Subject: 750 W servo motor for our web shop

Hello,

We sell motion parts online to small machine builders. We want an AC servo motor of our own, 60,000 a year. On our 200 V drive (4.1 A rms continuous, 17.4 A at the crest) it must give 2.4 N m at 3,000 rpm, 7.1 N m peak, and run to 6,000 rpm. Customers index quickly, so keep rotor inertia under 1.1 kg cm². Feedback is 20-bit incremental, 5 V, RS-485. No brake.

It replaces motors on an 80 mm square face: pilot 70 h7, 3 mm high, and four 6 mm holes on a 90 mm circle. The shaft is 19 h6, 35 mm out, with a 6 x 6 x 22 key and an M5 end thread. Our cables end in a JAE JN8 four-pole plug (U, V, W, earth) and a JAE JN6 seven-pole plug (5 V on 6, 0 V on 3, data on 7 and 4, shield on 1). Stay within 125 mm behind the face, 62 mm from shaft axis to connector top, and 2.6 kg.

Belts pull with 392 N at mid-shaft, plus 147 N axially; bearings should last 20,000 hours at 3,000 rpm. Fitting a coupling may put on 686 N sideways, 392 N inward or 294 N outward.

Motors sit on painted aluminium plates, about 250 x 250 x 6 mm, in 40 °C air, with oil at the shaft. We promise IP67 with plugs fitted, shaft exit excepted.

Each motor travels alone in a carton; allow for 50 g shocks. Torn leads and misfitted plugs cause most of our returns. Our workshop must be able to open and reseal the feedback end.

We can pay about €90. The maker is a small-motor works. It has nobody to insert coils by hand, and its moulds may have one side action at most.

Regards,
Purchasing

---

**Loads before shapes**

1. **Rotor proportions.** The rating is 2.4 N m × 314 rad/s = 754 W. I choose a rotor 41.5 mm across and 44 mm long. The shear at its surface is 2.4 / (2π × 0.02075² × 0.044) = 20 kPa rated and 60 kPa at peak. A 30 mm stack would need a 50 mm rotor for the same torque. Core and magnets would then rise from 0.65 to 0.95 kg cm², and with 0.27 for shaft and fittings the total passes the 1.1 limit. The long, slim rotor has 0.92.

2. **Bearing loads.** The belt pulls 30.5 mm ahead of the front bearing's middle, and the bearings are 66.65 mm apart. The front one carries 392 × 97.15 / 66.65 = 571 N, the rear one 179 N. The 19 mm shaft leads to a 6004 in front. A 6202 behind takes the thrust.

**A frame that leaves room for the mounting screws**

3. **Extruded housing, cast ends.** The mounting screws sit behind the flange's corners, so the 80 mm square is hollowed there over its whole length. A die-cast housing would need draft: 1.5° over 72.2 mm is 1.9 mm a side, nearly as much as the wall at the hollows, 2.0 mm. An aluminium 6063-T6 extrusion gives the hollows for nothing, which suits €90. The short flange and rear bracket are die-cast A380, machined only where something fits.

4. **Short screws at each end.** Four M4 x 14 screws hold each bracket. The front heads lie 0.6 mm below the mounting face, in open notches, and their threads enter the housing by 8.6 mm.

**Coils without hands**

5. **Twelve separate teeth.** A one-piece stator would be wound by a needle through a 2.7 mm slot opening. Half a slot has about 45 mm². A 2.5 mm needle channel takes 13 and the liner 7, which leaves less than the 27 mm² that 50 turns of 0.71 mm wire need. So each tooth is its own stack, wound in the open. The ring is then closed and laser welded. Two teeth share one wire, which halves the loose ends.

6. **Getting heat and torque out.** The housing is shrunk onto the stator with 0.08 mm of grip: 0.08 / 74 × 69,000 = 75 MPa. At a 100 K rise aluminium outgrows steel by about the same 0.08 mm, so retaining compound and potting carry the torque when hot. The resin also leads the coils' heat to the wall and buries the live joints.

**A rotor that survives speed and assembly**

7. **Bonded magnets in two rows.** Twelve slots and ten poles cog every 6°, so two rows of ten N45SH magnets stand 3° apart. A tab in the core bore sets this angle, and one lamination serves both packs because the second goes on turned over. At 6,000 rpm a 4 g magnet pulls with 0.004 × 0.019 × 628² = 30 N. Epoxy holds it at 0.14 MPa, and glass tape backs that up.

8. **The front bearing as pilot.** The stator bore is 42.5 mm and the bearing 42, so the finished rotor enters behind its own bearing. That allows 0.25 mm of sideways movement in a 0.5 mm air gap, so the leading end can't snap onto the teeth. A fixture must keep the trailing end square.

**Holding a glass disc steady**

9. **Optical feedback.** A magnetic chip at the shaft end is cheaper, but an error of 0.1° is already 291 counts of 20 bits. A glass disc with 1,024 lines, each divided by 1,024, gives 1,048,576 counts.

10. **The rear bearing is fixed.** Only 16 mm of shaft then lies between the fixed bearing's middle and the disc, against 83 mm with the front one fixed. A screwed retainer holds the outer ring, a shim and circlip the inner one. The front bearing slides against a 75 N wave washer. The disc runs 0.5 mm off its detector, and bearing end play takes at most 0.13 of that.

11. **One turned pilot.** The encoder base sits in a 62 mm recess turned in one with the bearing seat. Base and dust ring are PPS-GF40, because this space is hot.

**Plugs, water and returned motors**

12. **No hanging leads.** Both receptacles sit on the body, and their keyed mouths take the plug one way round. The encoder receptacle sinks 9 mm into a turret, so its top is 54.9 mm from the axis.

13. **A cover with one slide.** The PBT-GF30 encoder housing draws along the shaft, and a single slide forms the turret's pocket. Brass inserts take the lid's four short screws; the other four thread into the cast bracket. The lid is 1.2 mm steel, domed because the harness socket stands 0.9 mm above its flat.

14. **Seals.** O-rings seal both spigots. Sponge gaskets, squeezed from 1 to 0.7 mm between hard pads, seal the covers. An FKM lip seal keeps oil out at the shaft.

15. **Wiring.** Four cranked copper leads run from the power contacts to an FR4 ring that joins the six coil pairs in star. Earth continues by a brass strap to its own screw in the rear bracket. Five wires join the encoder receptacle to its board through a plug that comes out by hand.

**Making**

- Housing: sawn, bored, tapped and anodised, with fits and end faces masked so that earth passes.
- Brackets: die-cast with 1.5° outside draft and 3° on most cores; seats and spigots turned.
- Laminations: stamped from 0.5 mm M400-50A and interlocked in the die, so stacks leave it whole.
- Shaft: C45, turned, hardened under the seal, ground between centres.
- Plastics: moulded. Liners and gaskets: die-cut.
- Bought: bearings, seals, magnets, disc, connectors, screws.

**Assembly and service**

1. Cap, line and wind the teeth; close and weld the ring; solder on the connection ring.
2. Press the dowel into the housing, then shrink the warm housing over the stator.
3. Fit the power receptacle, solder its leads through the open end, and pot.
4. Screw on the flange with O-ring and wave washer.
5. Build and balance the rotor; add the front bearing and the complete rear bracket.
6. Slide the rotor in; tighten bracket and earth screws; press in the oil seal and fit the key.
7. Mount base, detector and hub. Centre the disc on the turning shaft, then cure its glue.
8. Add dust ring, board, cover, harness and lid.

For service, five screws free the lid, the harness unplugs, and three more screws free the cover. A new disc must be centred again and its phase offset stored.

**Check against the brief**

- Torque: to be tested. I estimate 2.55 N m at 4.1 A and 7.2 N m at peak. The peak margin is only 1.4%. If magnet spread uses it up, the stack must grow.
- 6,000 rpm: to be tested. The motor makes 0.622 × 628 / √3 = 226 V there, so the drive must weaken the field. Ask the buyer whether it can. Fewer turns would avoid this but need more current.
- Inertia: met, 0.92 of 1.1 kg cm² (core 0.36, magnets 0.29, the rest 0.27).
- Mounting face, shaft and plug types: met, with pilot 70 h7 x 3, four 6 mm holes on 90, shaft 19 h6 x 35, 6 x 6 x 22 key, M5, JN8 and JN6. Contact order: to be tested on a real cable before the harness is ordered.
- Size: met, 113 of 125 mm behind the face and 54.9 of 62 mm to the connector top.
- Mass: met, 1.65 + 0.63 = about 2.3 of 2.6 kg.
- Bearing life: 20,000 h met for fatigue, (9,950 / 580)³ / 0.18 = 28,000 h front and (8,060 / 475)³ / 0.18 = 27,000 h rear. Grease life isn't shown; work it out at the bearings' temperature.
- Fitting loads: met. 686 N bends the shaft to 26 MPa at the groove beside the front bearing, some 80 with its notch, against C45's 300. That bearing sees 1,000 N of its 5,000 N static rating. The retainer sees 392 + 75 = 467 N, which the rear bearing's retaining compound could hold alone at 0.4 MPa.
- Heat: to be tested. I estimate 127 °C in the winding and 89 °C at the encoder board on a painted plate. A bright plate of that size would overheat the winding, so the rating must name the surface.
- IP67: to be tested. The power receptacle's screws and the stator dowel lie outside its sealing ring and rely on sealant, press fit and resin. If one leaks, bed the whole base in sealant.
- Oil at the shaft: to be tested. The 20 mm seal runs on a 19.8 mm track, so that the front bearing can pass; this costs some lip pressure. If oil passes, order a 19.8 mm lip.
- 5 V supply and RS-485: to be tested with the drive.
- 20 bits: met as resolution. A disc 0.002 mm off centre still errs by 0.002 / 14 rad, or 29 arcseconds.
- 50 g shock: to be tested. The rotor pushes with 0.63 × 9.81 × 50 = 309 N, below the inward fitting load but just above the outward one. The circlip that takes it holds over 2 kN.
- Leads, keyed plugs: met. Opening: met, by screws and a plug. Wear of the bracket's M2.5 threads over many openings: to be tested; if they wear, fit them with steel inserts. Resealing: to be tested together with IP67.
- No hand-inserted coils, one side action: met.
- €90: not costed. The extruded housing, cast brackets, shared rotor lamination and catalogue bearings serve it, but quotes for 60,000 a year must show it.

design.py (build123d, millimetres) builds the pieces and their assembly, and ends with product, the parts list, where each made piece names the folder of its shop programs. Its other words: bodies: what moves as one, the first standing still; joins: how the copies of a body hold; joints: a tree, each at 0 in the pose drawn; cables: drawn only; order: each copy with the way it comes from, and how far; show: about six seconds of the product at work; stands: false if it is held, hung or bolted down; mounted: what a wall, door or bench holds; carries: the load of its use; yearly: how many are made in a year; spec: the ratings, loads, sizes and flows of such a product; drives: what moves each axis; tools: tool points with their payload; tolerances: datums, sizes and fits that matter, by piece. Part 1 of 3:

FILE: design.py
"""AC servo motor, 750 W, 200 V, 80 mm frame: 12 slots, 10 poles, 20-bit optical encoder, oil seal, no brake.

Motor coordinates: Z runs along the shaft from the mounting face to the encoder, Y points to the receptacles.
"""

import functools
import math

from build123d import *


# Frame section: a square whose corners are hollowed for the mounting bolts, alike every 90 degrees
FRAME = 80
HALF = FRAME / 2
SCREW_LOBE, SCREW_LOBE_R = 26.2, 4.5  # the lobe that takes a bracket screw
PLAIN_LOBE, PLAIN_LOBE_R = 24.5, 4
HOLLOW_R = 7.5
SCREW_CIRCLE, SCREW_ANGLE = 82, 31  # bracket screws, and the lid screws behind them
BRACKET_SCREW_D, BRACKET_SCREW_L = 4, 14
CLEARANCE_HOLE = {2.5: 2.9, 3: 3.4, 4: 4.5}
TAP_DRILL = {2.5: 2.05, 3: 2.5, 4: 3.3, 5: 4.2}
CAST_DRAFT, CORE_DRAFT, CAST_STOCK, CAST_FILLET = 1.5, 3, 0.5, 1
MOULD_DRAFT, SHUT_OFF_DRAFT = 0.6, 3  # the second where steel shuts on steel
LEAD_IN = 0.4
GASKET_T, GASKET_GAP = 1, 0.7  # closed-cell sponge, free and squeezed to a thin seam
PAD_R, PAD_PLAY = 2.7, 0.2  # each cover screw clamps through a pad as high as that gap, and the gasket passes inside it
BOND = 0.03  # a glue line

# Front flange: the standard 80 mm servo face, pilot 70 h7, four holes for M5 on a 90 circle
FLANGE_T, EAR_T, EAR_R, EAR_ROOT_R, EAR_EDGE_R = 10, 8, 6, 0.8, 0.5
PILOT_D, PILOT_H = 70, 3
BOLT_CIRCLE, BOLT_HOLE, BOLT_CHAMFER = 90, 6, 0.3
NOTCH_W, NOTCH_DEPTH = 9, 4.6
SEAL_OD, SEAL_W = 30, 4  # the seal's face lies in the mounting face's plane
SEAL_GRIP, SEAL_WEB_D, WASHER_SEAT = 0.08, 24, 5
FRONT_BOSS_D, FRONT_BOSS_END, FLANGE_FLOOR = 46.6, 17, 1.2
RIB_T, FLANGE_RIBS, FLANGE_RIB_END, RIB_LEDGE = 2.2, 8, 13, 0.6
SEAT_CORE = (16.5, 19, 1.2)  # a ring cored round the seal: its radii and its floor
LOBE_CORE_D, LOBE_CORE_END = 4.4, 2.5  # cored holes that lighten the plain lobes

# Spigots of both brackets: a register 2.5 long enters first, and behind it an O-ring is squeezed by a fifth
SPIGOT_H, SPIGOT_WALL, SPIGOT_PLAY = 5.2, 2.8, 0.04  # the mean of H7/g7
SPIGOT_LIMITS = (0, 0.03)  # g7, from the size as drawn
ORING_CORD, GROOVE_DEPTH, GROOVE_W, GROOVE_FROM = 1, 0.78, 1.4, 0.9
FRONT_ORING_D, REAR_ORING_D = 71, 72

# Housing
HOUSING_L = 72.2
FRONT_BORE, STATOR_BORE, EXTRUDED_BORE = 73, 74, 72.2
SHRINK_GRIP = 0.08  # on the stator: 75 MPa in the wall when cold; when hot, the retaining compound and the potting carry the torque
BORE_LEAD, BORE_LEAD_L = 0.45, 0.9  # its mouth is wider than the O-ring
FLUTES, FLUTE_PITCH, FLUTE_FROM, FLUTE_R, FLUTE_DEPTH = 8, 0.8, 14.4, 1.2, 0.06
HOUSING_THREAD, HOUSING_DRILLED = 11, 14
WINDOW_W, WINDOW_L, WINDOW_R = 13.4, 6, 2.5  # under the power receptacle
CLOCK_PIN_D, CLOCK_PIN_L, CLOCK_PIN_GRIP, CLOCK_PIN_SUNK, CLOCK_PIN_AT = 2.5, 5, 0.02, 0.15, 66.2  # also under the receptacle, a dowel clocks the stator
HOUSING_END = FLANGE_T + HOUSING_L

# Rear bracket
BRACKET_T = 4
RECESS_D, RECESS_DEPTH = 62, 1.2  # the encoder's pilot, turned in one with the bearing seat
REAR_BOSS_D, REAR_LIP_D, REAR_LIP_T = 40.5, 30, 1.5
STUD_D, ENCODER_STUD_H, RETAINER_STUD_H = 6.4, 3, 5  # bosses of the encoder's and the retainer's screws
RETAINER_THREAD, RETAINER_DRILLED = 5.2, 6.2
EARTH_R, EARTH_ANGLE, EARTH_BOSS_H, EARTH_HOLE = 24, 68, 1.5, 4
EARTH_SCREW_D, EARTH_SCREW_L, TOOTHED_WASHER_T = 3, 8, 0.4
BRACKET_END = HOUSING_END + BRACKET_T
RECESS_AT = BRACKET_END - RECESS_DEPTH

# Bearings: bore, outside, width, and the inner ring's shoulder. The rear one is fixed, the front one slides
FRONT_BEARING = (20, 42, 12, 27)  # 6004 2RZ C3: 28,000 h at rated speed and loads
REAR_BEARING = (15, 35, 11, 21.4)  # 6202 2RZ C3: 27,000 h
FRONT_SEAT_D, REAR_SEAT_D = FRONT_BEARING[1] + 0.02, REAR_BEARING[1] + 0.02  # H7: one to slide, one for retaining compound
SEAT_LIMITS = (-0.02, 0.005)  # H7, from the size as drawn
BEARING_NIP = 0.15  # the rear ring stands so far out of its seat, so that the retainer clamps even the narrowest, 0.12 under size
WAVE_OD, WAVE_ID, WAVE_T, WAVE_HIGH = 41.6, 35, 0.5, 2  # 4 high when free, 75 N as fitted
RETAINER_OD, RETAINER_ID, RETAINER_T, RETAINER_CIRCLE, RETAINER_EAR_R = 40, 30, 1.5, 42, 3.8
CIRCLIP_T, CIRCLIP_GROOVE, CIRCLIP_SLOT = 1, 14.3, 1.1  # DIN 471 15 x 1
CLIP_SHIM = (15.1, 21, 0.5)  # picked from 0.3 to 1 to fill the room between inner ring and circlip
FRONT_BEARING_AT = WASHER_SEAT + WAVE_HIGH
RETAINER_AT = RECESS_AT + BEARING_NIP
REAR_BEARING_AT = RETAINER_AT - REAR_BEARING[2]
CIRCLIP_AT = RETAINER_AT + CLIP_SHIM[2]

# Stator: twelve stacks of 0.5 mm laminations, each with a nose and a recess at the ends of its yoke
SLOTS, LAYERS, SHEET_T = 12, 88, 0.5
STATOR_ID, TOOTH_W, TIP_W, TIP_BACK, YOKE_FACE = 42.5, 6.2, 8.4, 22.2, 32.7  # the front bearing passes through this bore
NOSE_R, NOSE_AT, SEAM_R, STAMP_R = 0.6, 35.2, 0.5, 0.25
BACK_GROOVE_W, BACK_GROOVE_DEPTH, CLOCKED_TOOTH = 2.9, 1.2, 2
INTERLOCK_L, INTERLOCK_W, INTERLOCK_H, TOOTH_INTERLOCKS = 3, 1, 0.3, ((24.5, 0, 0), (30, 0, 0))  # by these the die presses each sheet into the next: x, y and angle
STACK_AT, STACK_L = 22.8, LAYERS * SHEET_T
STACK_END = STACK_AT + STACK_L

# Insulation: a film liner in each half slot, closed by a flap against the next phase, and a moulded cap on each end of a tooth
LINER_T, LINER_PROUD, LINER_LIP, FLAP_END, FLAP_GAP = 0.25, 1.8, 5.3, 23.3, 0.03
SADDLE_R, CAP_DRAFT, GATE_SCAR = 0.6, 0.55, 0.1
SADDLE_H = LINER_PROUD + SADDLE_R
INNER_CHEEK, OUTER_CHEEK = (0.8, 10, 4.2), (1, 16.4, 6.2)  # thick, wide, high
POST_L, POST_W, POST_H, CAP_PEG_D, CAP_PEG_L, CAP_GRIP = 2.4, 3.2, 4.2, 1.6, 2, 0.05
TERMINAL_AT, TERMINAL_D, TERMINAL_L, TERMINAL_SUNK, TERMINAL_GRIP, TERMINAL_TURNS = 33.9, 1, 7, 2.7, 0.01, 2  # the barbs that hold the pin aren't drawn

# Winding: 50 turns a tooth, in layers of 12, 12, 11, 9 and 6 where 56 fit, and four teeth in series a phase: 1.05 ohm cold.
# With the magnets at 100 C it gives 2.55 N m at 4.1 A and 7.2 N m at the peak, and the hot copper loses 67 W at rated torque
WIRE_D, WIRE_PITCH, COIL_LAYERS = 0.71, 0.79, (2, 3, 3, 4, 4, 4, 5, 5, 5, 5, 5, 5)  # the pitch is the thickest wire of enamel grade 2
COIL_FROM, COIL_SIDE = (TIP_BACK + YOKE_FACE - len(COIL_LAYERS) * WIRE_PITCH) / 2, TOOTH_W / 2 + LINER_T
CROSSOVER_AT, CROSSOVER_H = 31.5, 2.6  # the wire passes from one tooth of a pair to the other
RING_OD, RING_ID, RING_T, RING_HOLE = 71.4, 45, 1.2, 1.4  # connection ring
RING_AT = STACK_END + OUTER_CHEEK[2]
RING_TOP = RING_AT + RING_T
STRAP_T, STRAP_W, STRAP_ARM, STRAP_NOSE, STRAP_FOOT, STRAP_COLLAR_H = 0.8, 6.4, 6, 2.8, 4.6, 1  # the earth strap, which gives to the stack's scatter
STRAP_H = HOUSING_END - EARTH_BOSS_H - RING_TOP
RESIN_BORE, RESIN_PROUD, RESIN_COVER, RESIN_STEP = 42.7, 0.6, 2.2, (23.8, 26, 1.5)  # heat-conducting potting

# Rotor: two rows of ten magnets, half a cogging period apart; 0.92 kg cm2 with the shaft
POLES, ROW_SKEW, AIR_GAP, BAND_T = 10, 3, 0.5, 0.2
MAGNET_H, MAGNET_CROWN_R, MAGNET_L, MAGNET_PLAY = 3, 6.5, 21.8, 0.15
BED_T, BED_OVER_RIBS = 0.1, 0.3  # the magnets' adhesive: spacer beads set its thickness, and what is squeezed out covers the ribs
MAGNET_SEAT_R = STATOR_ID / 2 - AIR_GAP - BAND_T - MAGNET_H
CORE_D = 2 * (MAGNET_SEAT_R - BED_T)
CORE_BORE, CORE_RIB_W, CORE_RIB_H, CORE_RIB_R = 22, 1.2, 0.7, 0.45
CORE_HOLE, CORE_HOLE_CIRCLE, CORE_INTERLOCK_CIRCLE = 3.2, 27.4, 28.4
TAB_W, TAB_H, TAB_SLOT_W, TAB_SLOT_DEPTH = 2.9, 1, 3, 1.2  # a tab in the bore stands half the skew off a pole; the second pack goes on turned over
PACK_LAYERS, ROW_L = LAYERS // 2, STACK_L / 2
BALANCE_D, BALANCE_T, BALANCE_HOLE, BALANCE_CIRCLE = 38, 1.2, 2.5, 30

# Shaft: 19 h6 with a key to DIN 6885, and an M5 hole with a 60 degree centre
SHAFT_D, SHAFT_OUT, SHAFT_USABLE, SHAFT_CHAMFER = 19, 35, 30, 0.5
KEY_W, KEY_L, KEYWAY_L, KEYWAY_DEPTH, KEY_ANGLE = 6, 22, 25, 3.5, 260
TIP_THREAD_D, TIP_THREAD_L, TIP_DRILLED, TIP_MOUTH = 5, 10, 14, 6.5
COLLAR_D, NECK_D, KNURL_GRIP, JOURNAL_GRIP, RAMP_L = 25, 19.5, 0.1, 0.01, 1.5
SEAL_TRACK_D = FRONT_BEARING[0] - 0.2  # the bearing passes over it without touching
KEYWAY_W = KEY_W - 0.02  # P9, so that the key stays in
STUB_D, STUB_PLAY, STUB_AT, SHAFT_END = 8, 0.02, 88.6, 95
RUN_OUT_DEPTH = 0.2  # grooves for the grinding wheel at the shoulders
HUB_SCREW_D, HUB_SCREW_L, HUB_THREAD_L, HUB_DRILLED, STUB_MOUTH = 3, 8, 7, 10, 4
COLLAR_AT, SEAT_AT, SEAT_END = FRONT_BEARING_AT + FRONT_BEARING[2], STACK_AT - BALANCE_T, STACK_END + BALANCE_T + 2.5

# Encoder
ENCODER_CIRCLE, ENCODER_ANGLE, ENCODER_OD, ENCODER_WALL = 54, 30, 50, 1.6
ENCODER_SCREW_D, ENCODER_SCREW_L, RETAINER_SCREW_L = 2.5, 25, 6
POST_D, DOWEL_D, DOWEL_H, DOWEL_SEAT, DOWEL_SEAT_H, DOWEL_LEAD = 6.8, 4.6, 1.2, 4.9, 1.5, 0.3
BASE_OD, BASE_H, BASE_ROOF, BASE_HOLE = RECESS_D - 0.1, 7, 2, 15
GATE_FLAT = 0.8  # a flat on the base's rim keeps the scar of its gate out of the pilot
STANDOFF_D, STANDOFF_H, STANDOFF_FROM, STANDOFF_HOLE, DETECTOR_SCREW_D, DETECTOR_SCREW_L = 5, 1.2, 2.6, 1.9, 2.2, 6.5
DETECTOR_T, DETECTOR_R, DETECTOR_FROM, DETECTOR_W, DETECTOR_HOLE, DETECTOR_SCREWS = 1, 22.9, 10, 28, 2.4, (10.5, 16)
DETECTOR_PIN, DETECTOR_PIN_D, DETECTOR_PIN_HOLE = (11.8, 12), 1.5, 1.6  # two pins of the base place the detector
DETECTOR_H, DISC_GAP, TRACK_R = 0.9, 0.5, 14
DISC_D, DISC_BORE, DISC_T, DISC_PLAY = 33, 12, 1, 0.3  # the play lets its track be centred on the turning shaft before the glue is cured
HUB_D, HUB_FLANGE_D, HUB_FLANGE_T, HUB_NOSE_H, HUB_BORE_L = 14, 17, 1.2, 1.5, 6.4
SHIM_T = 0.5  # under the hub, picked from 0.1 to 1 to set the disc's gap; the rear bearing's own play takes 0.13 of that gap at most
DUST_RING_H, HOLDER_FROM, HOLDER_T, HOLDER_TUBE_D, HOLDER_TUBE_H = 11, 9.5, 1.6, 7.6, 3.6
GUIDE_PIN, GUIDE_PIN_D, GUIDE_PIN_H, GUIDE_HOLE = (17, 12.3), 2, 3.8, 2.2  # two pins of the dust ring take the main board before the stacker meets
EMITTER_D, EMITTER_L, EMITTER_RIM_D, EMITTER_RIM, EMITTER_HOLE, EMITTER_PITCH = 4.7, 5.3, 5.4, 1, 0.7, 2.54  # a TO-46 can
EMITTER_GAP, EMITTER_PLAY = 0.4, 0.2  # the can is soldered over a gauge, clear of the board's pads and tracks, and its rim stays off the holder
STACKER_PINS, STACKER_PITCH, STACKER_AT, STACKER_W, STACKER_HOLE = 6, 1.27, 20, 3.1, 0.65  # two rows
STACKER_PIN, STACKER_SOCKET_H, STACKER_PLUGGED = 0.4, 4.3, 3
BOARD_T, LOBE_R, LOBE_HOLE = 1.6, 4, 2.7
SOCKET_AT, SOCKET, HARNESS_WIRES, HARNESS_PITCH, HARNESS_D, PLUG_GRIP = (-10.5, 14), (7, 5.4, 4.7), 5, 1, 0.7, 0.02
HARNESS_LIFT, SHIELD_LIFT = 1.8, 3.2  # over the board's rim; the shield's wire crosses above the others
HUB_AT = STUB_AT + SHIM_T
DETECTOR_AT = RECESS_AT + BASE_H + STANDOFF_H
DISC_AT = DETECTOR_AT + DETECTOR_T + DETECTOR_H + DISC_GAP
BOARD_AT = RECESS_AT + BASE_H + DUST_RING_H
HOLDER_TOP = DUST_RING_H - EMITTER_GAP - EMITTER_RIM - EMITTER_PLAY

# Encoder housing
COVER_AT, COVER_L = BRACKET_END + GASKET_GAP, 20.8
FOOT_T, FOOT_SCREW, FOOT_SCREW_D, FOOT_SCREW_L = 5.1, (20.2, 35.1), 2.5, 10
STEP_WALL, STEP_FLOOR, STEP_R, STEP_EDGE_R = 15.2, 31.5, 3.5, 1.5
RELIEF_R, RELIEF_L = 5.5, 8.5
FRONT_WALL, REAR_WALL, ROOM_SPLIT, ROOM_BEVEL, INSERT_BOSS_R = 2.6, 2.2, 11, 5.4, 4.6
FOOT_HOLE, THROUGH_HOLE, THROUGH_BOSS = 3.2, 3.5, 2.3  # the boss is so much thicker than the wall
TURRET_QUARTER = 1  # here the plain lobe stands full height for a through screw, and the lid screw moves aside for the wires
TOP_LID_SCREW = -5.5
TURRET_X, TURRET_W, TURRET_FROM, TURRET_L, TURRET_FOOT, TURRET_TOP, TURRET_R = -15.7, 20.8, 5.9, 15.8, 35.6, 49, 1.8
TURRET_SLOPE_L, TURRET_SLOPE_H = 3, 5
TURRET_AXIS, TURRET_INSERTS = 15.2, (16, 8)  # for the screws of a JAE JN6 plug
TURRET_PLAY, TURRET_WINDOW = 0.3, (7.8, 5)  # the receptacle is bedded in sealant all round, and stands on the window's ledge
COVER_PEG_AT, COVER_PEG_D, COVER_PEG_RIB = 35.4, 3, 3.6  # pegs on ribs hold both gaskets, and the front ones centre the cover
COVER_PEG_L, COVER_PEG_HOLE, COVER_PEG_DEPTH, LID_PEG_L = 2.2, 3.3, 2, 0.6
LID_INSERT, TURRET_INSERT = (2.5, 4), (2, 4)

# Lid
LID_AT, LID_T = COVER_AT + COVER_L + GASKET_GAP, 1.2
DOME_FOOT_R, DOME_TOP_R, DOME_H, DOME_BEND = 30.2, 25.8, 3.4, 4
LID_SCREW_D, LID_SCREW_L, THROUGH_SCREW_L, LID_HOLE, WASHER_T, LOCK_WASHER_T = 2.5, 6, 30, 3.1, 0.5, 0.6
TIP_ROOM_D, TIP_ROOM_L = 3.3, 2.5  # in the housing, for the through screw
GASKET_WEB, GASKET_EAR = 3.2, 9.2

# Receptacles: JAE JN8 for power, JAE JN6 for the encoder
POWER_AT, POWER_BASE, POWER_LOBE_R, POWER_SCREWS, POWER_HOLES = 73.3, (26, 17, 5.6), 5.2, 21.2, (22, 12.2)
POWER_SHROUD, POWER_PIN_PITCH, POWER_PIN_OFF, POWER_SCREW_D, POWER_SCREW_L, POWER_SCREW_SEAT = (13.8, 6.8, 4.6), 3.3, 0.8, 2.5, 8, 3.5
POWER_PIN_D, POWER_PIN_TIP, SHROUD_WALL, SHROUD_KEYS = 1, 8.2, 0.6, ((-3.3, 1), (3.3, 1), (0, -1))
POWER_SPIGOT_L, POWER_SPIGOT_PLAY, POWER_SEAL_OFF = 3.5, 0.2, 1.05  # its base sits hard on the housing, and a ring in a groove seals round the window
BARREL_D, BARREL_AT, BARREL_L, CRIMP_L, CONTACT_GRIP = 1.5, 1, 3, 2.5, 0.02  # each contact is crimped on its lead, and pushed in from below
LEAD_D, LEAD_BEND_R, LEAD_CRANK, LEAD_L, LEAD_TIP, LEAD_WAY = 0.8, 1.2, 45, 10.5, (1.3, 25), 1.7  # a cranked wire that lies on the connection ring, turned up at its tip
ENCODER_SHROUD, ENCODER_PIN_D, ENCODER_PIN_PITCH, ENCODER_PIN_L, RECEPTACLE_SUNK = (9.2, 7.2, 5.8), 0.5, 2, 7.5, 3
ENCODER_MOUTH, MOUTH_BEVEL, MOUTH_LEAD, MOUTH_FLOOR = (8.2, 4.5), (1.3, 0.9), 0.1, 0.5  # keyed by two bevelled corners
CORNER_LIP, LIP_OUT, LIP_PROUD = (1, 0.9, 1.2), 0.25, 0.1  # a small lip on each corner of the shroud
CORNER_CORE_D, CORNER_CORE_L = 0.6, 1.5  # the bevelled corners are cored


def polar(radius, angle):
    return radius * math.cos(math.radians(angle)), radius * math.sin(math.radians(angle))


def pinwheel(*points):
    """The points of one quarter, repeated every 90 degrees. A third number, a corner's radius, goes along."""
    turns = ((1, 0), (0, 1), (-1, 0), (0, -1))
    return [(c * x - s * y, s * x + c * y, *rest) for c, s in turns for x, y, *rest in points]


SCREW_X, SCREW_Y = polar(SCREW_CIRCLE / 2, SCREW_ANGLE)
BRACKET_SCREWS = pinwheel((SCREW_X, SCREW_Y))
BOLT_HOLES = pinwheel(polar(BOLT_CIRCLE / 2, 45))
THROUGH_SCREW = pinwheel(FOOT_SCREW)[TURRET_QUARTER]
FOOT_SCREWS = [p for p in pinwheel(FOOT_SCREW) if p != THROUGH_SCREW]
LID_SCREWS = [(TOP_LID_SCREW, SCREW_X) if k == TURRET_QUARTER else p for k, p in enumerate(BRACKET_SCREWS)]
POST_ANGLES = [ENCODER_ANGLE + 120 * k for k in range(3)]
ENCODER_SCREWS = [polar(ENCODER_CIRCLE / 2, a) for a in POST_ANGLES]
RETAINER_SCREWS = [polar(RETAINER_CIRCLE / 2, a + 60) for a in POST_ANGLES]
EARTH_SCREW = polar(EARTH_R, EARTH_ANGLE)
COVER_PEGS = pinwheel((COVER_PEG_AT, 0))
LID_PEGS = [p for k, p in enumerate(COVER_PEGS) if k != TURRET_QUARTER]
STANDOFFS, DETECTOR_PINS, GUIDE_PINS = ([(side * x, y) for side in (-1, 1)] for x, y in (DETECTOR_SCREWS, DETECTOR_PIN, GUIDE_PIN))
STACKER_HOLES = [((k - (STACKER_PINS - 1) / 2) * STACKER_PITCH, STACKER_AT + row * STACKER_PITCH / 2) for k in range(STACKER_PINS) for row in (-1, 1)]
EMITTER_HOLES = [(side * EMITTER_PITCH / 2, TRACK_R) for side in (-1, 1)]
HALF_SLOT = 180 / SLOTS
TOOTH_ANGLES = [(2 * k + 1) * HALF_SLOT for k in range(SLOTS)]
PAIR_ANGLES = [a + HALF_SLOT for a in TOOTH_ANGLES[::2]]
TERMINALS = [polar(TERMINAL_AT, a) for a in TOOTH_ANGLES]
CLOCK_PIN_X = polar(STATOR_BORE / 2, TOOTH_ANGLES[CLOCKED_TOOTH])[0]
CORE_INTERLOCKS = [(*polar(CORE_INTERLOCK_CIRCLE / 2, side + a), turn) for side in (0, 180) for a, turn in ((-180 / POLES, 90), (180 / POLES, 90), (90, 0))]  # between the poles
POWER_PINS = [((k - 1.5) * POWER_PIN_PITCH, POWER_PIN_OFF) for k in range(4)]
LEAD_OFFSET = RING_TOP + LEAD_D / 2 - POWER_AT + POWER_PIN_OFF
ENCODER_PINS = [(((count - 1) / 2 - k) * ENCODER_PIN_PITCH, row * ENCODER_PIN_PITCH / 2) for row, count in ((-1, 4), (1, 3)) for k in range(count)]  # contacts 1 to 4 and 5 to 7
ON_BASE = (Align.CENTER, Align.CENTER, Align.MIN)


def facing_up(x, y, z):
    """A plane that looks toward the receptacles' side; its own y points to the flange."""
    return Plane((x, y, z), x_dir=(1, 0, 0), z_dir=(0, 1, 0))


def rounded(corners):
    """A polygon of corners (x, y, radius)."""
    with BuildSketch() as shape:
        with BuildLine():
            FilletPolyline(*[c[:2] for c in corners], radius=[c[2] for c in corners], close=True)
        make_face()
    return shape.sketch


def drafted(sketch, wide, narrow, angle):
    """A prism with draft: the sketch lies at the height wide, and its walls lean in toward the height narrow."""
    way = (0, 0, 1 if narrow > wide else -1)
    with BuildPart() as prism:
        extrude(Pos(0, 0, wide) * sketch, amount=abs(narrow - wide), dir=way)
        draft(prism.faces().filter_by(Plane.XY, reverse=True), Plane((0, 0, wide), z_dir=way), angle)
    return prism.part


def turned(*corners):
    """A solid of revolution about Z through corners (radius, z) or (radius, z, fillet)."""
    with BuildPart() as part:
        with BuildSketch(Plane.XZ):
            add(rounded([(*c, 0)[:3] for c in corners]))
        revolve(axis=Axis.Z)
    return part.part


def peg(d, wide, narrow, angle=MOULD_DRAFT):
    """A round boss or core pin, d across at the height wide."""
    return turned((0, wide), (d / 2, wide), (d / 2 - lean(abs(narrow - wide), angle), narrow), (0, narrow))


def guide(d, root, tip, lead=DOWEL_LEAD):
    """A moulded dowel with a bevelled tip."""
    r, back = d / 2 - lean(abs(tip - root), MOULD_DRAFT), math.copysign(1.5 * lead, root - tip)
    return turned((0, root), (d / 2, root), (r, tip + back), (r - lead, tip), (0, tip))


def bent_strip(points, thickness, side=Side.LEFT):
    """The section of a strip that is bent at an inner radius of one thickness. The points lie on the outside of its bends."""
    with BuildSketch() as section:
        with BuildLine():
            FilletPolyline(*points, radius=2 * thickness)
            offset(amount=thickness, side=side)
        make_face()
    return section.sketch


def cast_boss(d, root, tip, angle=CAST_DRAFT):
    """A drafted boss with a fillet where it stands on a face at the height root."""
    r, sunk = d / 2, root - math.copysign(CAST_STOCK, tip - root)
    return turned((0, sunk), (r + CAST_FILLET, sunk), (r + CAST_FILLET, root), (r, root, 0.6 * CAST_FILLET), (r - lean(abs(tip - root), angle), tip), (0, tip))


def lean(depth, angle):
    return depth * math.tan(math.radians(angle))


def tapped(d, thread, drilled, point=140):
    """A blind tapped hole that runs from z = 0 toward +z."""
    core = TAP_DRILL[d] / 2
    return turned((0, 0), (d / 2, 0), (d / 2, thread), (core, thread), (core, drilled), (0, drilled + lean(core, 90 - point / 2)))


# Outlines


@functools.cache
def frame_outline():
    return rounded(pinwheel((HALF, SCREW_LOBE, SCREW_LOBE_R), (PLAIN_LOBE, SCREW_LOBE, HOLLOW_R), (PLAIN_LOBE, HALF, PLAIN_LOBE_R)))


@functools.cache
def housing_outline():
    flutes = [(x * (HALF + FLUTE_R - FLUTE_DEPTH), y * (FLUTE_FROM + k * FLUTE_PITCH)) for x in (-1, 1) for y in (-1, 1) for k in range(FLUTES)]
    with BuildSketch() as section:
        add(frame_outline())
        with Locations(*flutes):
            Circle(FLUTE_R, mode=Mode.SUBTRACT)
    return section.sketch


@functools.cache
def stepped_outline():
    """The frame's section with a step for each foot screw: the encoder housing above its feet."""
    step = rounded([(STEP_WALL, STEP_FLOOR, STEP_R), (FRAME, STEP_FLOOR, 0), (FRAME, FRAME, 0), (STEP_WALL, FRAME, 0)])
    with BuildSketch() as section:
        add(frame_outline())
        with Locations(*[Rot(0, 0, 90 * k) for k in range(4) if k != TURRET_QUARTER]):
            add(step, mode=Mode.SUBTRACT)
        edges = [p for k, p in enumerate(pinwheel((STEP_WALL, HALF), (PLAIN_LOBE, STEP_FLOOR))) if k // 2 != TURRET_QUARTER]
        fillet([section.vertices().sort_by_distance((*p, 0))[0] for p in edges], STEP_EDGE_R)
    return section.sketch


@functools.cache
def lid_outline():
    with BuildSketch() as section:
        add(stepped_outline())
        offset(amount=-lean(COVER_L, MOULD_DRAFT))
    return section.sketch


def corner_outline(screw, radius):
    """The corner of a lobe, from radius inside its screw out past the rim."""
    x, y, far = screw[0] - radius, screw[1] - radius, HALF + 3
    return rounded([(x, y, radius), (far, y, 1), (far, far, 1), (x, far, 1)])


def foot_pads(radius):
    return [corner_outline(FOOT_SCREW, radius).rotate(Axis.Z, 90 * k) for k in range(4)]


def lid_pads(radius):
    """The pads in the four corners; the top screw's is made apart."""
    return [corner_outline(FOOT_SCREW if k == TURRET_QUARTER else BRACKET_SCREWS[0], radius).rotate(Axis.Z, 90 * k) for k in range(4)]


def top_screw_outline(radius):
    with BuildSketch() as slot:
        with Locations((TOP_LID_SCREW, SCREW_X + radius)):
            SlotCenterToCenter(2 * radius, 2 * radius, rotation=90)
    return slot.sketch


def room_outline(wall, boss_r, at_lid=False, gasket=False):
    """The inside of the encoder housing or of its gaskets: one wall in from the outside, and boss_r round each lobe's screw."""
    flat, lobe, x, y = HALF - wall, SCREW_LOBE - wall, SCREW_X - boss_r, SCREW_Y - boss_r
    hollow, bevel = (PLAIN_LOBE - wall, STEP_FLOOR - wall, 1), [(PLAIN_LOBE + ROOM_BEVEL - wall, lobe, 1)] if at_lid else []
    screw_lobe = [(flat, y, 1), (x, y, boss_r), (x, lobe, 1), *bevel]
    step = [hollow, (STEP_WALL - wall, STEP_FLOOR - wall, STEP_R + wall), (STEP_WALL - wall, flat, 1)]
    x, y = (v - wall - THROUGH_BOSS for v in FOOT_SCREW)
    tall = [hollow, (hollow[0], y, 0.8), (x, y, wall + THROUGH_BOSS), (x, flat, 1)]
    special = ([(flat, lobe, 2), *bevel] if at_lid else screw_lobe) + (step if gasket else tall)
    corners = []
    for k in range(4):
        quarter = special if k == TURRET_QUARTER else screw_lobe + step
        corners += pinwheel(*quarter)[k * len(quarter):][:len(quarter)]
    with BuildSketch() as room:
        add(rounded(corners))
        if at_lid:
            add(top_screw_outline(boss_r), mode=Mode.SUBTRACT)
            fillet([room.vertices().sort_by_distance((TOP_LID_SCREW + side * boss_r, flat, 0))[0] for side in (-1, 1)], 0.8)
    return room.sketch


def power_outline():
    with BuildSketch() as section:
        RectangleRounded(*POWER_BASE[:2], 2.2)
        with GridLocations(POWER_SCREWS, 0, 2, 1):
            Circle(POWER_LOBE_R)
        fillet([v for v in section.vertices() if abs(abs(v.X) - POWER_BASE[0] / 2) < 0.01 and abs(v.Y) < POWER_LOBE_R], 0.8)
    return section.sketch


# Frame


def notch_outline(stock=0):
    """An open notch that sinks a screw under the mounting face."""
    with BuildSketch() as notch:
        with Locations((SCREW_X + NOTCH_W / 2, SCREW_Y)):
            SlotCenterToCenter(NOTCH_W, NOTCH_W - 2 * stock)
    return notch.sketch


def flange_pocket(inner, outer):
    """The core between two ribs of the flange."""
    half = 180 / FLANGE_RIBS
    with BuildSketch() as sector:
        with Locations((RIB_T / 2 / math.sin(math.radians(half)), 0)):
            Polygon((0, 0), polar(HALF, -half), polar(HALF, half), align=None)
        Circle(outer, mode=Mode.INTERSECT)
        Circle(inner, mode=Mode.SUBTRACT)
        fillet(sector.vertices(), 2.5)
    with BuildPart() as core:
        add(drafted(sector.sketch, FLANGE_RIB_END, FLANGE_FLOOR, CORE_DRAFT))
        fillet(core.faces().sort_by(Axis.Z)[0].edges(), 1.5)
    return core.part


@functools.cache
def flange_casting():
    """The front flange as it leaves the die, parted at its front face."""
    face, land, spigot = -CAST_STOCK, FLANGE_T + CAST_STOCK, FLANGE_T + SPIGOT_H + CAST_STOCK
    pilot, boss_end, seat = -PILOT_H - CAST_STOCK, FRONT_BOSS_END + CAST_STOCK, WASHER_SEAT + CAST_STOCK
    rim, boss, bore = FRONT_BORE / 2 - SPIGOT_WALL + RIB_LEDGE, FRONT_BOSS_D / 2, FRONT_BEARING[1] / 2 - CAST_STOCK
    with BuildSketch() as square:
        RectangleRounded(FRAME, FRAME, EAR_R)
    with BuildSketch() as skirt:
        add(frame_outline())
        offset(amount=1.25 * EAR_ROOT_R)
    with BuildPart() as ears:  # their rear edges are rounded as far as they stand free
        add(drafted(square.sketch, face, EAR_T, CAST_DRAFT))
        fillet(ears.faces().sort_by(Axis.Z)[-1].edges(), EAR_EDGE_R)
        add(drafted(skirt.sketch, face, land, CAST_DRAFT))
    with BuildPart() as casting:
        with Locations((0, 0, face)):
            Box(2 * FRAME, 2 * FRAME, EAR_T - face, align=ON_BASE)
        add(drafted(frame_outline(), face, land, CAST_DRAFT))
        fillet(casting.faces().filter_by_position(Axis.Z, EAR_T - 0.01, EAR_T + 0.01)[0].inner_wires()[0].edges(), EAR_ROOT_R)
        add(drafted(square.sketch, face, land, CAST_DRAFT), mode=Mode.INTERSECT)
        add(ears.part, mode=Mode.INTERSECT)
        add(cast_boss(PILOT_D + 2 * CAST_STOCK, face, pilot))
        add(cast_boss(FRONT_BORE + 2 * CAST_STOCK, land, spigot))
        add(peg(FRONT_BOSS_D, spigot, boss_end, CORE_DRAFT))
        # The ribbed hollow between bearing boss and spigot
        slope = lean(spigot - FLANGE_RIB_END, CORE_DRAFT)
        add(turned((boss, spigot), (boss + slope, FLANGE_RIB_END, 0.5), (rim - slope, FLANGE_RIB_END, 0.5), (rim, spigot)), mode=Mode.SUBTRACT)
        with PolarLocations(0, FLANGE_RIBS):
            add(flange_pocket(boss + slope + RIB_LEDGE, rim - slope - RIB_LEDGE), mode=Mode.SUBTRACT)
        # Cored seats of bearing and seal
        web, seal = SEAL_W - CAST_STOCK, SEAL_OD / 2 - CAST_STOCK
        add(turned((0, seat), (bore - lean(boss_end - seat, 2), seat, CAST_FILLET), (bore, boss_end), (0, boss_end)), mode=Mode.SUBTRACT)
        add(turned((0, pilot), (seal, pilot), (seal - lean(web - pilot, CORE_DRAFT), web, CAST_FILLET), (0, web)), mode=Mode.SUBTRACT)
        add(peg(SEAL_WEB_D - 2 * CAST_STOCK, seat, web, CORE_DRAFT), mode=Mode.SUBTRACT)
        inner, outer, floor = SEAT_CORE
        slope = lean(seat - floor, CORE_DRAFT)
        add(turned((inner, seat), (inner + slope, floor, 0.8), (outer - slope, floor, 0.8), (outer, seat)), mode=Mode.SUBTRACT)
        # Cored notches and holes in the corners
        add(flange_notch_cores(), mode=Mode.SUBTRACT)
        with Locations(*BOLT_HOLES):
            add(peg(BOLT_HOLE - CAST_STOCK, EAR_T, face, CORE_DRAFT), mode=Mode.SUBTRACT)
        with Locations(*BRACKET_SCREWS):
            add(peg(CLEARANCE_HOLE[BRACKET_SCREW_D] - CAST_STOCK, land, NOTCH_DEPTH - CAST_STOCK, CORE_DRAFT), mode=Mode.SUBTRACT)
        with Locations(*pinwheel(FOOT_SCREW)):
            tip = LOBE_CORE_D / 2 - lean(land - LOBE_CORE_END, CORE_DRAFT)
            add(turned((0, land), (LOBE_CORE_D / 2, land), (tip, LOBE_CORE_END, CAST_FILLET), (0, LOBE_CORE_END)), mode=Mode.SUBTRACT)
    return casting.part


def flange_notch_cores():
    with BuildPart() as core:
        add(drafted(notch_outline(CAST_STOCK), -CAST_STOCK, NOTCH_DEPTH - CAST_STOCK, CORE_DRAFT))
        fillet(core.faces().sort_by(Axis.Z)[-1].edges(), CAST_FILLET)
    return [core.part.rotate(Axis.Z, 90 * k) for k in range(4)]


def spigot_cut(bore, face, way):
    """What the lathe takes off a bracket round its spigot, which starts at the height face and points along way."""
    r, root = (bore - SPIGOT_PLAY) / 2, bore / 2 - GROOVE_DEPTH
    corners = [(FRAME, 0), (r, 0), (r, GROOVE_FROM), (root, GROOVE_FROM), (root, GROOVE_FROM + GROOVE_W), (r, GROOVE_FROM + GROOVE_W)]
    corners += [(r, SPIGOT_H - LEAD_IN), (r - LEAD_IN, SPIGOT_H), (r - SPIGOT_WALL - 1, SPIGOT_H), (r - SPIGOT_WALL - 1, SPIGOT_H + 2), (FRAME, SPIGOT_H + 2)]
    return turned(*[(x, face + way * z) for x, z in corners])


def make_front_flange():
    pilot, seal, web, seat = PILOT_D / 2, SEAL_OD / 2, SEAL_WEB_D / 2, FRONT_SEAT_D / 2
    with BuildPart() as flange:
        add(flange_casting())
        # Mounting face, pilot, seal bore and bearing seat
        add(turned((FRAME, 0), (pilot, 0), (pilot, LEAD_IN - PILOT_H), (pilot - LEAD_IN, -PILOT_H), (seal + LEAD_IN, -PILOT_H), (seal, LEAD_IN - PILOT_H),
                   (seal, SEAL_W), (web, SEAL_W), (web, WASHER_SEAT), (seat, WASHER_SEAT), (seat, FRONT_BOSS_END - LEAD_IN),
                   (seat + LEAD_IN, FRONT_BOSS_END), (FRONT_BOSS_D, FRONT_BOSS_END), (FRONT_BOSS_D, FRONT_BOSS_END + 2), (0, FRONT_BOSS_END + 2),
                   (0, -PILOT_H - 2), (FRAME, -PILOT_H - 2)), mode=Mode.SUBTRACT)
        add(spigot_cut(FRONT_BORE, FLANGE_T, 1), mode=Mode.SUBTRACT)
        with BuildSketch():
            with PolarLocations(0, 4):
                add(notch_outline())
        extrude(amount=NOTCH_DEPTH, mode=Mode.SUBTRACT)
        with Locations(*BRACKET_SCREWS):
            Hole(CLEARANCE_HOLE[BRACKET_SCREW_D] / 2)
        with Locations(Plane.XY.rotated((180, 0, 0))):
            with Locations(*BOLT_HOLES):
                CounterSinkHole(BOLT_HOLE / 2, BOLT_HOLE / 2 + BOLT_CHAMFER, counter_sink_angle=90)
    return flange.part


def make_housing():
    front, rear, shoulder = FRONT_BORE / 2, STATOR_BORE / 2, STACK_AT - FLANGE_T
    with BuildPart() as housing:
        extrude(housing_outline(), amount=HOUSING_L, dir=(0, 0, 1))
        add(turned((0, 0), (front + BORE_LEAD, 0), (front, BORE_LEAD_L), (front, shoulder), (rear, shoulder), (rear, HOUSING_L - BORE_LEAD_L),
                   (rear + BORE_LEAD, HOUSING_L), (0, HOUSING_L)), mode=Mode.SUBTRACT)
        hole = tapped(BRACKET_SCREW_D, HOUSING_THREAD, HOUSING_DRILLED)
        with Locations(*BRACKET_SCREWS):
            add(hole, mode=Mode.SUBTRACT)
            add(Pos(0, 0, HOUSING_L) * hole.mirror(Plane.XY), mode=Mode.SUBTRACT)
        with Locations((*THROUGH_SCREW, HOUSING_L)):
            Hole(TIP_ROOM_D / 2, TIP_ROOM_L)
        with BuildSketch(facing_up(0, HALF, POWER_AT - FLANGE_T)):
            RectangleRounded(WINDOW_W, WINDOW_L, WINDOW_R)
            with GridLocations(POWER_SCREWS, 0, 2, 1):
                Circle(POWER_SCREW_D / 2)
            with Locations((CLOCK_PIN_X, POWER_AT - CLOCK_PIN_AT)):
                Circle((CLOCK_PIN_D - CLOCK_PIN_GRIP) / 2)
        extrude(amount=-HALF / 4, mode=Mode.SUBTRACT)
    return housing.part


@functools.cache
def bracket_casting():
    """The rear bracket as it leaves the die. z = 0 lies on the housing; it is parted there."""
    face, back, spigot = -CAST_STOCK, BRACKET_T + CAST_STOCK, -SPIGOT_H - CAST_STOCK
    seat, recess = REAR_BEARING_AT - HOUSING_END, back - RECESS_DEPTH
    rim, boss, bore, lip = STATOR_BORE / 2 - SPIGOT_WALL, REAR_BOSS_D / 2, REAR_BEARING[1] / 2 - CAST_STOCK, seat - REAR_LIP_T
    with BuildSketch() as earth:  # this boss runs into the bearing's
        SlotCenterPoint(polar(RETAINER_CIRCLE / 2, EARTH_ANGLE), EARTH_SCREW, STUD_D)
    with BuildPart() as casting:
        add(drafted(frame_outline(), face, back, CAST_DRAFT))
        add(cast_boss(STATOR_BORE + 2 * CAST_STOCK, face, spigot))
        add(peg(REAR_BOSS_D, spigot, lip, CORE_DRAFT))
        slope = lean(-spigot, CORE_DRAFT)
        add(turned((boss, spigot), (boss + slope, 0, CAST_FILLET), (rim - slope, 0, CAST_FILLET), (rim, spigot)), mode=Mode.SUBTRACT)
        for places, height in ((RETAINER_SCREWS, RETAINER_STUD_H), (ENCODER_SCREWS, ENCODER_STUD_H)):
            with Locations(*places):
                add(cast_boss(STUD_D, 0.1, -height, CORE_DRAFT))
        add(drafted(earth.sketch, CAST_STOCK, -EARTH_BOSS_H, CORE_DRAFT))
        floor, pilot = seat + CAST_STOCK, RECESS_D / 2 - CAST_STOCK
        add(turned((0, floor), (bore - lean(recess - floor, 2), floor, CAST_FILLET), (bore, recess), (pilot - CAST_STOCK, recess, CAST_FILLET), (pilot, back), (0, back)),
            mode=Mode.SUBTRACT)
        add(peg(REAR_LIP_D, lip, floor, CORE_DRAFT), mode=Mode.SUBTRACT)
    return casting.part


def make_rear_bracket():
    seat, bore, recess, pilot = REAR_BEARING_AT - HOUSING_END, REAR_SEAT_D / 2, BRACKET_T - RECESS_DEPTH, RECESS_D / 2
    with BuildPart() as bracket:
        add(bracket_casting())
        add(turned((0, seat), (bore, seat), (bore, recess - LEAD_IN), (bore + LEAD_IN, recess), (pilot, recess), (pilot, BRACKET_T - LEAD_IN),
                   (pilot + LEAD_IN, BRACKET_T), (FRAME, BRACKET_T), (FRAME, BRACKET_T + 2), (0, BRACKET_T + 2)), mode=Mode.SUBTRACT)
        add(spigot_cut(STATOR_BORE, 0, -1), mode=Mode.SUBTRACT)
        with Locations(Plane.XY.offset(BRACKET_T)):
            with Locations(*BRACKET_SCREWS):
                Hole(CLEARANCE_HOLE[BRACKET_SCREW_D] / 2)
            with Locations(*FOOT_SCREWS, THROUGH_SCREW):
                Hole(FOOT_SCREW_D / 2)
            with Locations(*COVER_PEGS):
                Hole(COVER_PEG_HOLE / 2, COVER_PEG_DEPTH)
        with Locations(Plane.XY.offset(recess)):
            with Locations(*RETAINER_SCREWS):
                add(tapped(ENCODER_SCREW_D, RETAINER_THREAD, RETAINER_DRILLED).mirror(Plane.XY), mode=Mode.SUBTRACT)
            with Locations(*ENCODER_SCREWS):
                Hole(ENCODER_SCREW_D / 2)
                CounterSinkHole(DOWEL_SEAT / 2, DOWEL_SEAT / 2 + DOWEL_LEAD, DOWEL_SEAT_H, counter_sink_angle=90)
            with Locations(EARTH_SCREW):
                Hole(EARTH_HOLE / 2)
    return bracket.part


def make_bearing_retainer():
    with BuildPart() as retainer:
        with BuildSketch() as plate:
            Circle(RETAINER_OD / 2)
            with Locations(*RETAINER_SCREWS):
                Circle(RETAINER_EAR_R)
            fillet([v for v in plate.vertices() if abs(math.hypot(v.X, v.Y) - RETAINER_OD / 2) < 0.01 and abs(v.Y) > 0.01], 2)
            Circle(RETAINER_ID / 2, mode=Mode.SUBTRACT)
            with Locations(*RETAINER_SCREWS):
                Circle(CLEARANCE_HOLE[ENCODER_SCREW_D] / 2, mode=Mode.SUBTRACT)
        extrude(amount=RETAINER_T)
    return retainer.part


# Stator


def interlock():
    """A flat V, lanced along both sides. It grips by its flanks, and is free along its length."""
    with BuildPart() as ridge:
        with BuildSketch(Plane.XZ):
            Trapezoid(INTERLOCK_L, INTERLOCK_H, 45, align=(Align.CENTER, Align.MIN))
        extrude(amount=INTERLOCK_W / 2, both=True)
    return ridge.part


def interlocked(sketch, places):
    """A lamination that is pressed up at places, and wedges there in the hollows of the next."""
    with BuildPart() as sheet:
        extrude(sketch, amount=SHEET_T, dir=(0, 0, 1))
        with Locations(*[Location((x, y), angle) for x, y, angle in places]):
            add(interlock(), mode=Mode.SUBTRACT)
            with Locations((0, 0, SHEET_T)):
                add(interlock())
    return sheet.part


def pierced(sketch, places):
    """The last lamination of a stack: it has slots for the interlocks of the one below, and none of its own."""
    with BuildPart() as sheet:
        extrude(sketch, amount=SHEET_T, dir=(0, 0, 1))
        with Locations(*[Location((x, y), angle) for x, y, angle in places]):
            Box(INTERLOCK_L, INTERLOCK_W, SHEET_T, align=ON_BASE, mode=Mode.SUBTRACT)
    return sheet.part

def stator_outline():
    """One tooth with its piece of the yoke; the tooth lies along X."""
    back = STATOR_BORE / 2
    with BuildSketch() as blank:
        Polygon((0, 0), polar(STATOR_BORE, -HALF_SLOT), polar(STATOR_BORE, HALF_SLOT), align=None)
        Circle(back + SHRINK_GRIP / 2, mode=Mode.INTERSECT)
        Circle(STATOR_ID / 2, mode=Mode.SUBTRACT)
        slot = [(0, TIP_W / 2), (TIP_BACK, TIP_W / 2), (TIP_BACK, TOOTH_W / 2), (YOKE_FACE, TOOTH_W / 2), (YOKE_FACE, HALF), (0, HALF)]
        Polygon(*slot, align=None, mode=Mode.SUBTRACT)
        Polygon(*[(x, -y) for x, y in reversed(slot)], align=None, mode=Mode.SUBTRACT)
        fillet([v for v in blank.vertices() if v.X < YOKE_FACE - 1 and abs(v.Y) > TOOTH_W / 2 + 0.1], STAMP_R)
        with Locations(polar(NOSE_AT, HALF_SLOT)):
            Circle(NOSE_R - BOND)
        with Locations(polar(NOSE_AT, -HALF_SLOT)):
            Circle(NOSE_R, mode=Mode.SUBTRACT)
        with Locations(polar(back, HALF_SLOT), polar(back, -HALF_SLOT)):
            Circle(SEAM_R, mode=Mode.SUBTRACT)  # the laser seams that close the ring lie in these notches
        with Locations((back, 0)):
            RectangleRounded(2 * BACK_GROOVE_DEPTH, BACK_GROOVE_W, STAMP_R, mode=Mode.SUBTRACT)
        with Locations((TERMINAL_AT, 0)):
            Circle(CAP_PEG_D / 2, mode=Mode.SUBTRACT)
    return blank.sketch


def make_stator_lamination():
    return interlocked(stator_outline(), TOOTH_INTERLOCKS)


def make_stator_end_lamination():
    return pierced(stator_outline(), TOOTH_INTERLOCKS)


def liner_folds():
    """The liner's outer face: from its lip behind the tooth's tip, along tooth and yoke, and back down the middle of the slot."""
    flap = Vector(polar(FLAP_END, HALF_SLOT)) + Vector(polar(FLAP_GAP, HALF_SLOT - 90))
    corner = (YOKE_FACE, flap.Y + lean(YOKE_FACE - flap.X, HALF_SLOT))
    return [(TIP_BACK, LINER_LIP), (TIP_BACK, TOOTH_W / 2), (YOKE_FACE, TOOTH_W / 2), corner, (flap.X, flap.Y)]


def make_slot_liner():
    """One piece of film from end to end, about the stack's middle. Its flap is held open while the tooth is wound."""
    with BuildPart() as liner:
        extrude(bent_strip(liner_folds(), LINER_T), amount=STACK_L / 2 + LINER_PROUD, both=True)
    return liner.part


def make_tooth_insulator():
    """The cap on a tooth's end: a saddle between the liners, two cheeks, a peg, and the post of a terminal. z = 0 lies on the stack."""
    cheeks = ((TIP_BACK - INNER_CHEEK[0] / 2, INNER_CHEEK), (YOKE_FACE + OUTER_CHEEK[0] / 2, OUTER_CHEEK), (YOKE_FACE + POST_L / 2, (POST_L, POST_W, POST_H)))
    with BuildPart() as cap:
        with BuildSketch(Plane.YZ.offset(cheeks[0][0])) as saddle:
            Rectangle(TOOTH_W, SADDLE_H, align=(Align.CENTER, Align.MIN))
            fillet(saddle.vertices().group_by(Axis.Y)[-1], SADDLE_R)
        extrude(amount=cheeks[1][0] - cheeks[0][0])
        for x, (thickness, width, height) in cheeks:
            with BuildSketch():
                with Locations((x, 0)):
                    Rectangle(thickness, width)
            extrude(amount=height, taper=CAP_DRAFT)
        with Locations((YOKE_FACE, 0, POST_H)):
            Box(POST_L, POST_W, OUTER_CHEEK[2], align=ON_BASE, mode=Mode.SUBTRACT)  # the wire's way to the terminal
        with Locations((TERMINAL_AT, 0)):
            add(guide(CAP_PEG_D + CAP_GRIP, 0, -CAP_PEG_L))
        with Locations((TERMINAL_AT, 0, POST_H)):
            Hole((TERMINAL_D - TERMINAL_GRIP) / 2, TERMINAL_SUNK)
    return cap.part


def winding_height(layers):
    """Each layer lies in the hollows of the one below."""
    return WIRE_PITCH * (1 + (layers - 1) * math.sin(math.radians(60)))


def crossover():
    with BuildPart() as link:
        with BuildSketch(Plane.XZ):
            with Locations((CROSSOVER_AT, STACK_L / 2 + CROSSOVER_H)):
                Circle(WIRE_D / 2)
        extrude(amount=lean(CROSSOVER_AT, HALF_SLOT) - COIL_SIDE - WIRE_PITCH, both=True)
    return link.part


def terminal_wrap(bore):
    """The wire's end, led through the cheek and wrapped round the terminal."""
    post, r = STACK_L / 2 + POST_H, TERMINAL_D / 2 + WIRE_PITCH
    with BuildPart() as wrap:
        with Locations((TERMINAL_AT, 0)):
            add(turned((bore / 2, post), (r, post), (r, post + TERMINAL_TURNS * WIRE_PITCH), (bore / 2, post + TERMINAL_TURNS * WIRE_PITCH)))
        with BuildSketch(Plane.YZ.offset(TERMINAL_AT)):
            with Locations(((TERMINAL_D + WIRE_PITCH) / 2, post + WIRE_PITCH)):
                Circle(WIRE_D / 2)
        extrude(amount=CROSSOVER_AT - TERMINAL_AT)
    return wrap.part


def make_coil():
    """Two neighbouring teeth are wound from one wire, in opposite hands. X lies between them, and z = 0 is the stack's middle."""
    reach, crown = STACK_L / 2 + SADDLE_H, WIRE_PITCH / 3
    shoulders = [COIL_SIDE + winding_height(layers) - crown for layers in COIL_LAYERS]
    with BuildPart() as tooth:
        with BuildSketch():
            with BuildLine():
                last = (COIL_FROM, COIL_SIDE)
                for k, y in enumerate(shoulders):
                    x = COIL_FROM + k * WIRE_PITCH
                    if y != last[1]:
                        Line(last, (x, y))
                    last = (x + WIRE_PITCH, y)
                    ThreePointArc((x, y), (x + WIRE_PITCH / 2, y + crown), last)
                Polyline(last, (last[0], COIL_SIDE), (COIL_FROM, COIL_SIDE))
            make_face()
        with BuildLine(Plane.YZ.offset(COIL_FROM)) as turn:
            FilletPolyline((COIL_SIDE, 0), (COIL_SIDE, reach), (-COIL_SIDE, reach), (-COIL_SIDE, -reach), (COIL_SIDE, -reach), radius=[0] + [SADDLE_R] * 4, close=True)
        sweep(path=turn.line)
        add(terminal_wrap(TERMINAL_D))
    with BuildPart() as pair:
        with PolarLocations(0, 2, -HALF_SLOT, 4 * HALF_SLOT):
            add(tooth.part)
        add(crossover())
    return pair.part


def wound_tooth():
    """The room that one segment takes in the potting, about the stack's middle."""
    # The resin that soaks into the coils and between the liners isn't drawn
    inside, outside = RESIN_BORE / 2 - 1, YOKE_FACE + OUTER_CHEEK[0]
    blocks = [(inside, TIP_BACK, TIP_W, 0), (TIP_BACK, HALF, HALF / 2, 0), (TIP_BACK, YOKE_FACE, HALF / 2, LINER_PROUD), (TIP_BACK, YOKE_FACE, TOOTH_W, SADDLE_H),
              (YOKE_FACE, outside, *OUTER_CHEEK[1:]), (YOKE_FACE, YOKE_FACE + POST_L + GATE_SCAR, POST_W, POST_H)]
    with BuildPart() as room:
        for near, far, width, proud in blocks:
            with Locations(((near + far) / 2, 0)):
                Box(far - near, width, STACK_L + 2 * proud)
        with Locations(*[((inside + TIP_BACK) / 2, 0, end * (STACK_L + INNER_CHEEK[2]) / 2) for end in (-1, 1)]):
            Box(TIP_BACK - inside, *INNER_CHEEK[1:])
        for layers in sorted(set(COIL_LAYERS)):
            height = winding_height(layers)
            with BuildSketch(Plane.YZ.offset(COIL_FROM + COIL_LAYERS.index(layers) * WIRE_PITCH)):
                RectangleRounded(2 * (COIL_SIDE + height), STACK_L + 2 * (SADDLE_H + height), SADDLE_R + height)
            extrude(amount=COIL_LAYERS.count(layers) * WIRE_PITCH)
        add(terminal_wrap(0))
        with Locations((TERMINAL_AT, 0, STACK_L / 2 + POST_H)):
            Cylinder(TERMINAL_D / 2, TERMINAL_L - TERMINAL_SUNK, align=ON_BASE)
    return room.part


def make_potting():
    """Resin that beds the winding against the housing, and buries the ring and every live joint. z = 0 is the stack's middle."""
    middle, bore, end = STACK_AT + STACK_L / 2, RESIN_BORE / 2, STACK_L / 2
    front, top, (step_from, step_to, step) = -end - OUTER_CHEEK[2] - RESIN_PROUD, RING_TOP + RESIN_COVER - middle, RESIN_STEP
    with BuildPart() as resin:
        add(turned((bore, front + step), (step_from, front + step), (step_to, front), (FRONT_BORE / 2, front), (FRONT_BORE / 2, -end),
                   (STATOR_BORE / 2, -end), (STATOR_BORE / 2, top), (bore, top)))
        with Locations((0, 0, RING_AT - middle)):
            add(washer(RING_ID, RING_OD, RING_T), mode=Mode.SUBTRACT)
        with Locations(Location((*EARTH_SCREW, RING_TOP - middle), (0, 0, EARTH_ANGLE))):
            add(make_earth_strap(), mode=Mode.SUBTRACT)
        with Locations(facing_up(0, HALF, POWER_AT - middle)):
            add(power_spigot(), mode=Mode.SUBTRACT)
            with Locations(*POWER_PINS):
                add(lead_room(), mode=Mode.SUBTRACT)
            with GridLocations(POWER_SCREWS, 0, 2, 1):
                Cylinder(POWER_SCREW_D / 2, 2 * (POWER_SCREW_L - POWER_SCREW_SEAT), mode=Mode.SUBTRACT)
            with Locations((CLOCK_PIN_X, POWER_AT - CLOCK_PIN_AT)):
                Cylinder(CLOCK_PIN_D / 2, 2 * (CLOCK_PIN_L + CLOCK_PIN_SUNK), mode=Mode.SUBTRACT)
        with PolarLocations(0, len(PAIR_ANGLES), PAIR_ANGLES[0]):
            add(crossover(), mode=Mode.SUBTRACT)
        with PolarLocations(0, SLOTS, TOOTH_ANGLES[0]):
            add(wound_tooth(), mode=Mode.SUBTRACT)
    return resin.part


def make_connection_ring():
    with BuildPart() as ring:
        with BuildSketch():
            Circle(RING_OD / 2)
            Circle(RING_ID / 2, mode=Mode.SUBTRACT)
            with Locations(*TERMINALS):
                Circle(RING_HOLE / 2, mode=Mode.SUBTRACT)
        extrude(amount=RING_T)
    return ring.part


def strap_folds():
    """(x, z) of the earth strap's outer face, from its foot on the ring to its arm under the bracket. The screw lies at x = 0."""
    return [(STRAP_ARM - STRAP_FOOT, 0), (STRAP_ARM, 0), (STRAP_ARM, STRAP_H), (-STRAP_NOSE, STRAP_H)]


def make_earth_strap():
    with BuildPart() as strap:
        with BuildSketch(Plane.XZ):
            add(bent_strip(strap_folds(), STRAP_T))
        extrude(amount=STRAP_W / 2, both=True)
        fillet([e for x, _ in strap_folds()[::3] for e in strap.edges().filter_by(Axis.Z) if abs(e.center().X - x) < 0.01], STRAP_T)
        with BuildSketch(Plane.XY.offset(STRAP_H - STRAP_T)):
            Circle((EARTH_SCREW_D + STRAP_T) / 2)
        extrude(amount=-STRAP_COLLAR_H)
        with Locations((0, 0, STRAP_H)):
            Hole(EARTH_SCREW_D / 2, STRAP_T + STRAP_COLLAR_H)
    return strap.part


def lead_corners():
    """(y, z) of a power lead's middle, from inside its contact to its tip. z = 0 lies on the housing."""
    tip, crank = polar(*LEAD_TIP), LEAD_OFFSET / math.tan(math.radians(LEAD_CRANK))
    return [(0, BARREL_AT + CRIMP_L), (0, 0), (-LEAD_OFFSET, -crank), (-LEAD_OFFSET, -LEAD_L), (-LEAD_OFFSET - tip[1], -LEAD_L - tip[0])]


def lead_path():
    with BuildLine(Plane.YZ) as path:
        FilletPolyline(*lead_corners(), radius=LEAD_BEND_R)
    return path.line


def make_power_lead():
    with BuildPart() as lead:
        with BuildSketch(Plane.XY.offset(BARREL_AT + CRIMP_L)):
            Circle(LEAD_D / 2)
        sweep(path=lead_path())
    return lead.part


def lead_room():
    """The room that a lead and its solder take in the potting."""
    with BuildPart() as room:
        with BuildSketch(Plane.XY.offset(BARREL_AT + CRIMP_L)):
            Rectangle(LEAD_D, LEAD_D)
        sweep(path=lead_path())
    return room.part


# Rotor


def shaft_profile():
    """(radius, z) from the output tip to the encoder stub."""
    out, track, front, rear = SHAFT_D / 2, SEAL_TRACK_D / 2, (FRONT_BEARING[0] + JOURNAL_GRIP) / 2, (REAR_BEARING[0] + JOURNAL_GRIP) / 2
    collar, seat, neck, stub, c = COLLAR_D / 2, (CORE_BORE + KNURL_GRIP) / 2, NECK_D / 2, (STUB_D - STUB_PLAY) / 2, SHAFT_CHAMFER
    step = SHAFT_USABLE - SHAFT_OUT
    return [(out - c, -SHAFT_OUT), (out, c - SHAFT_OUT), (out, step), (track, step + RAMP_L), (track, WASHER_SEAT), (front, WASHER_SEAT + RAMP_L),
            (front, COLLAR_AT), (collar, COLLAR_AT), (collar, SEAT_AT), (seat, SEAT_AT), (seat, SEAT_END - 1), (seat - c, SEAT_END), (neck, SEAT_END),
            (neck, REAR_BEARING_AT), (rear, REAR_BEARING_AT), (rear, STUB_AT - LEAD_IN), (rear - LEAD_IN, STUB_AT), (stub, STUB_AT), (stub, SHAFT_END - c),
            (stub - c, SHAFT_END)]
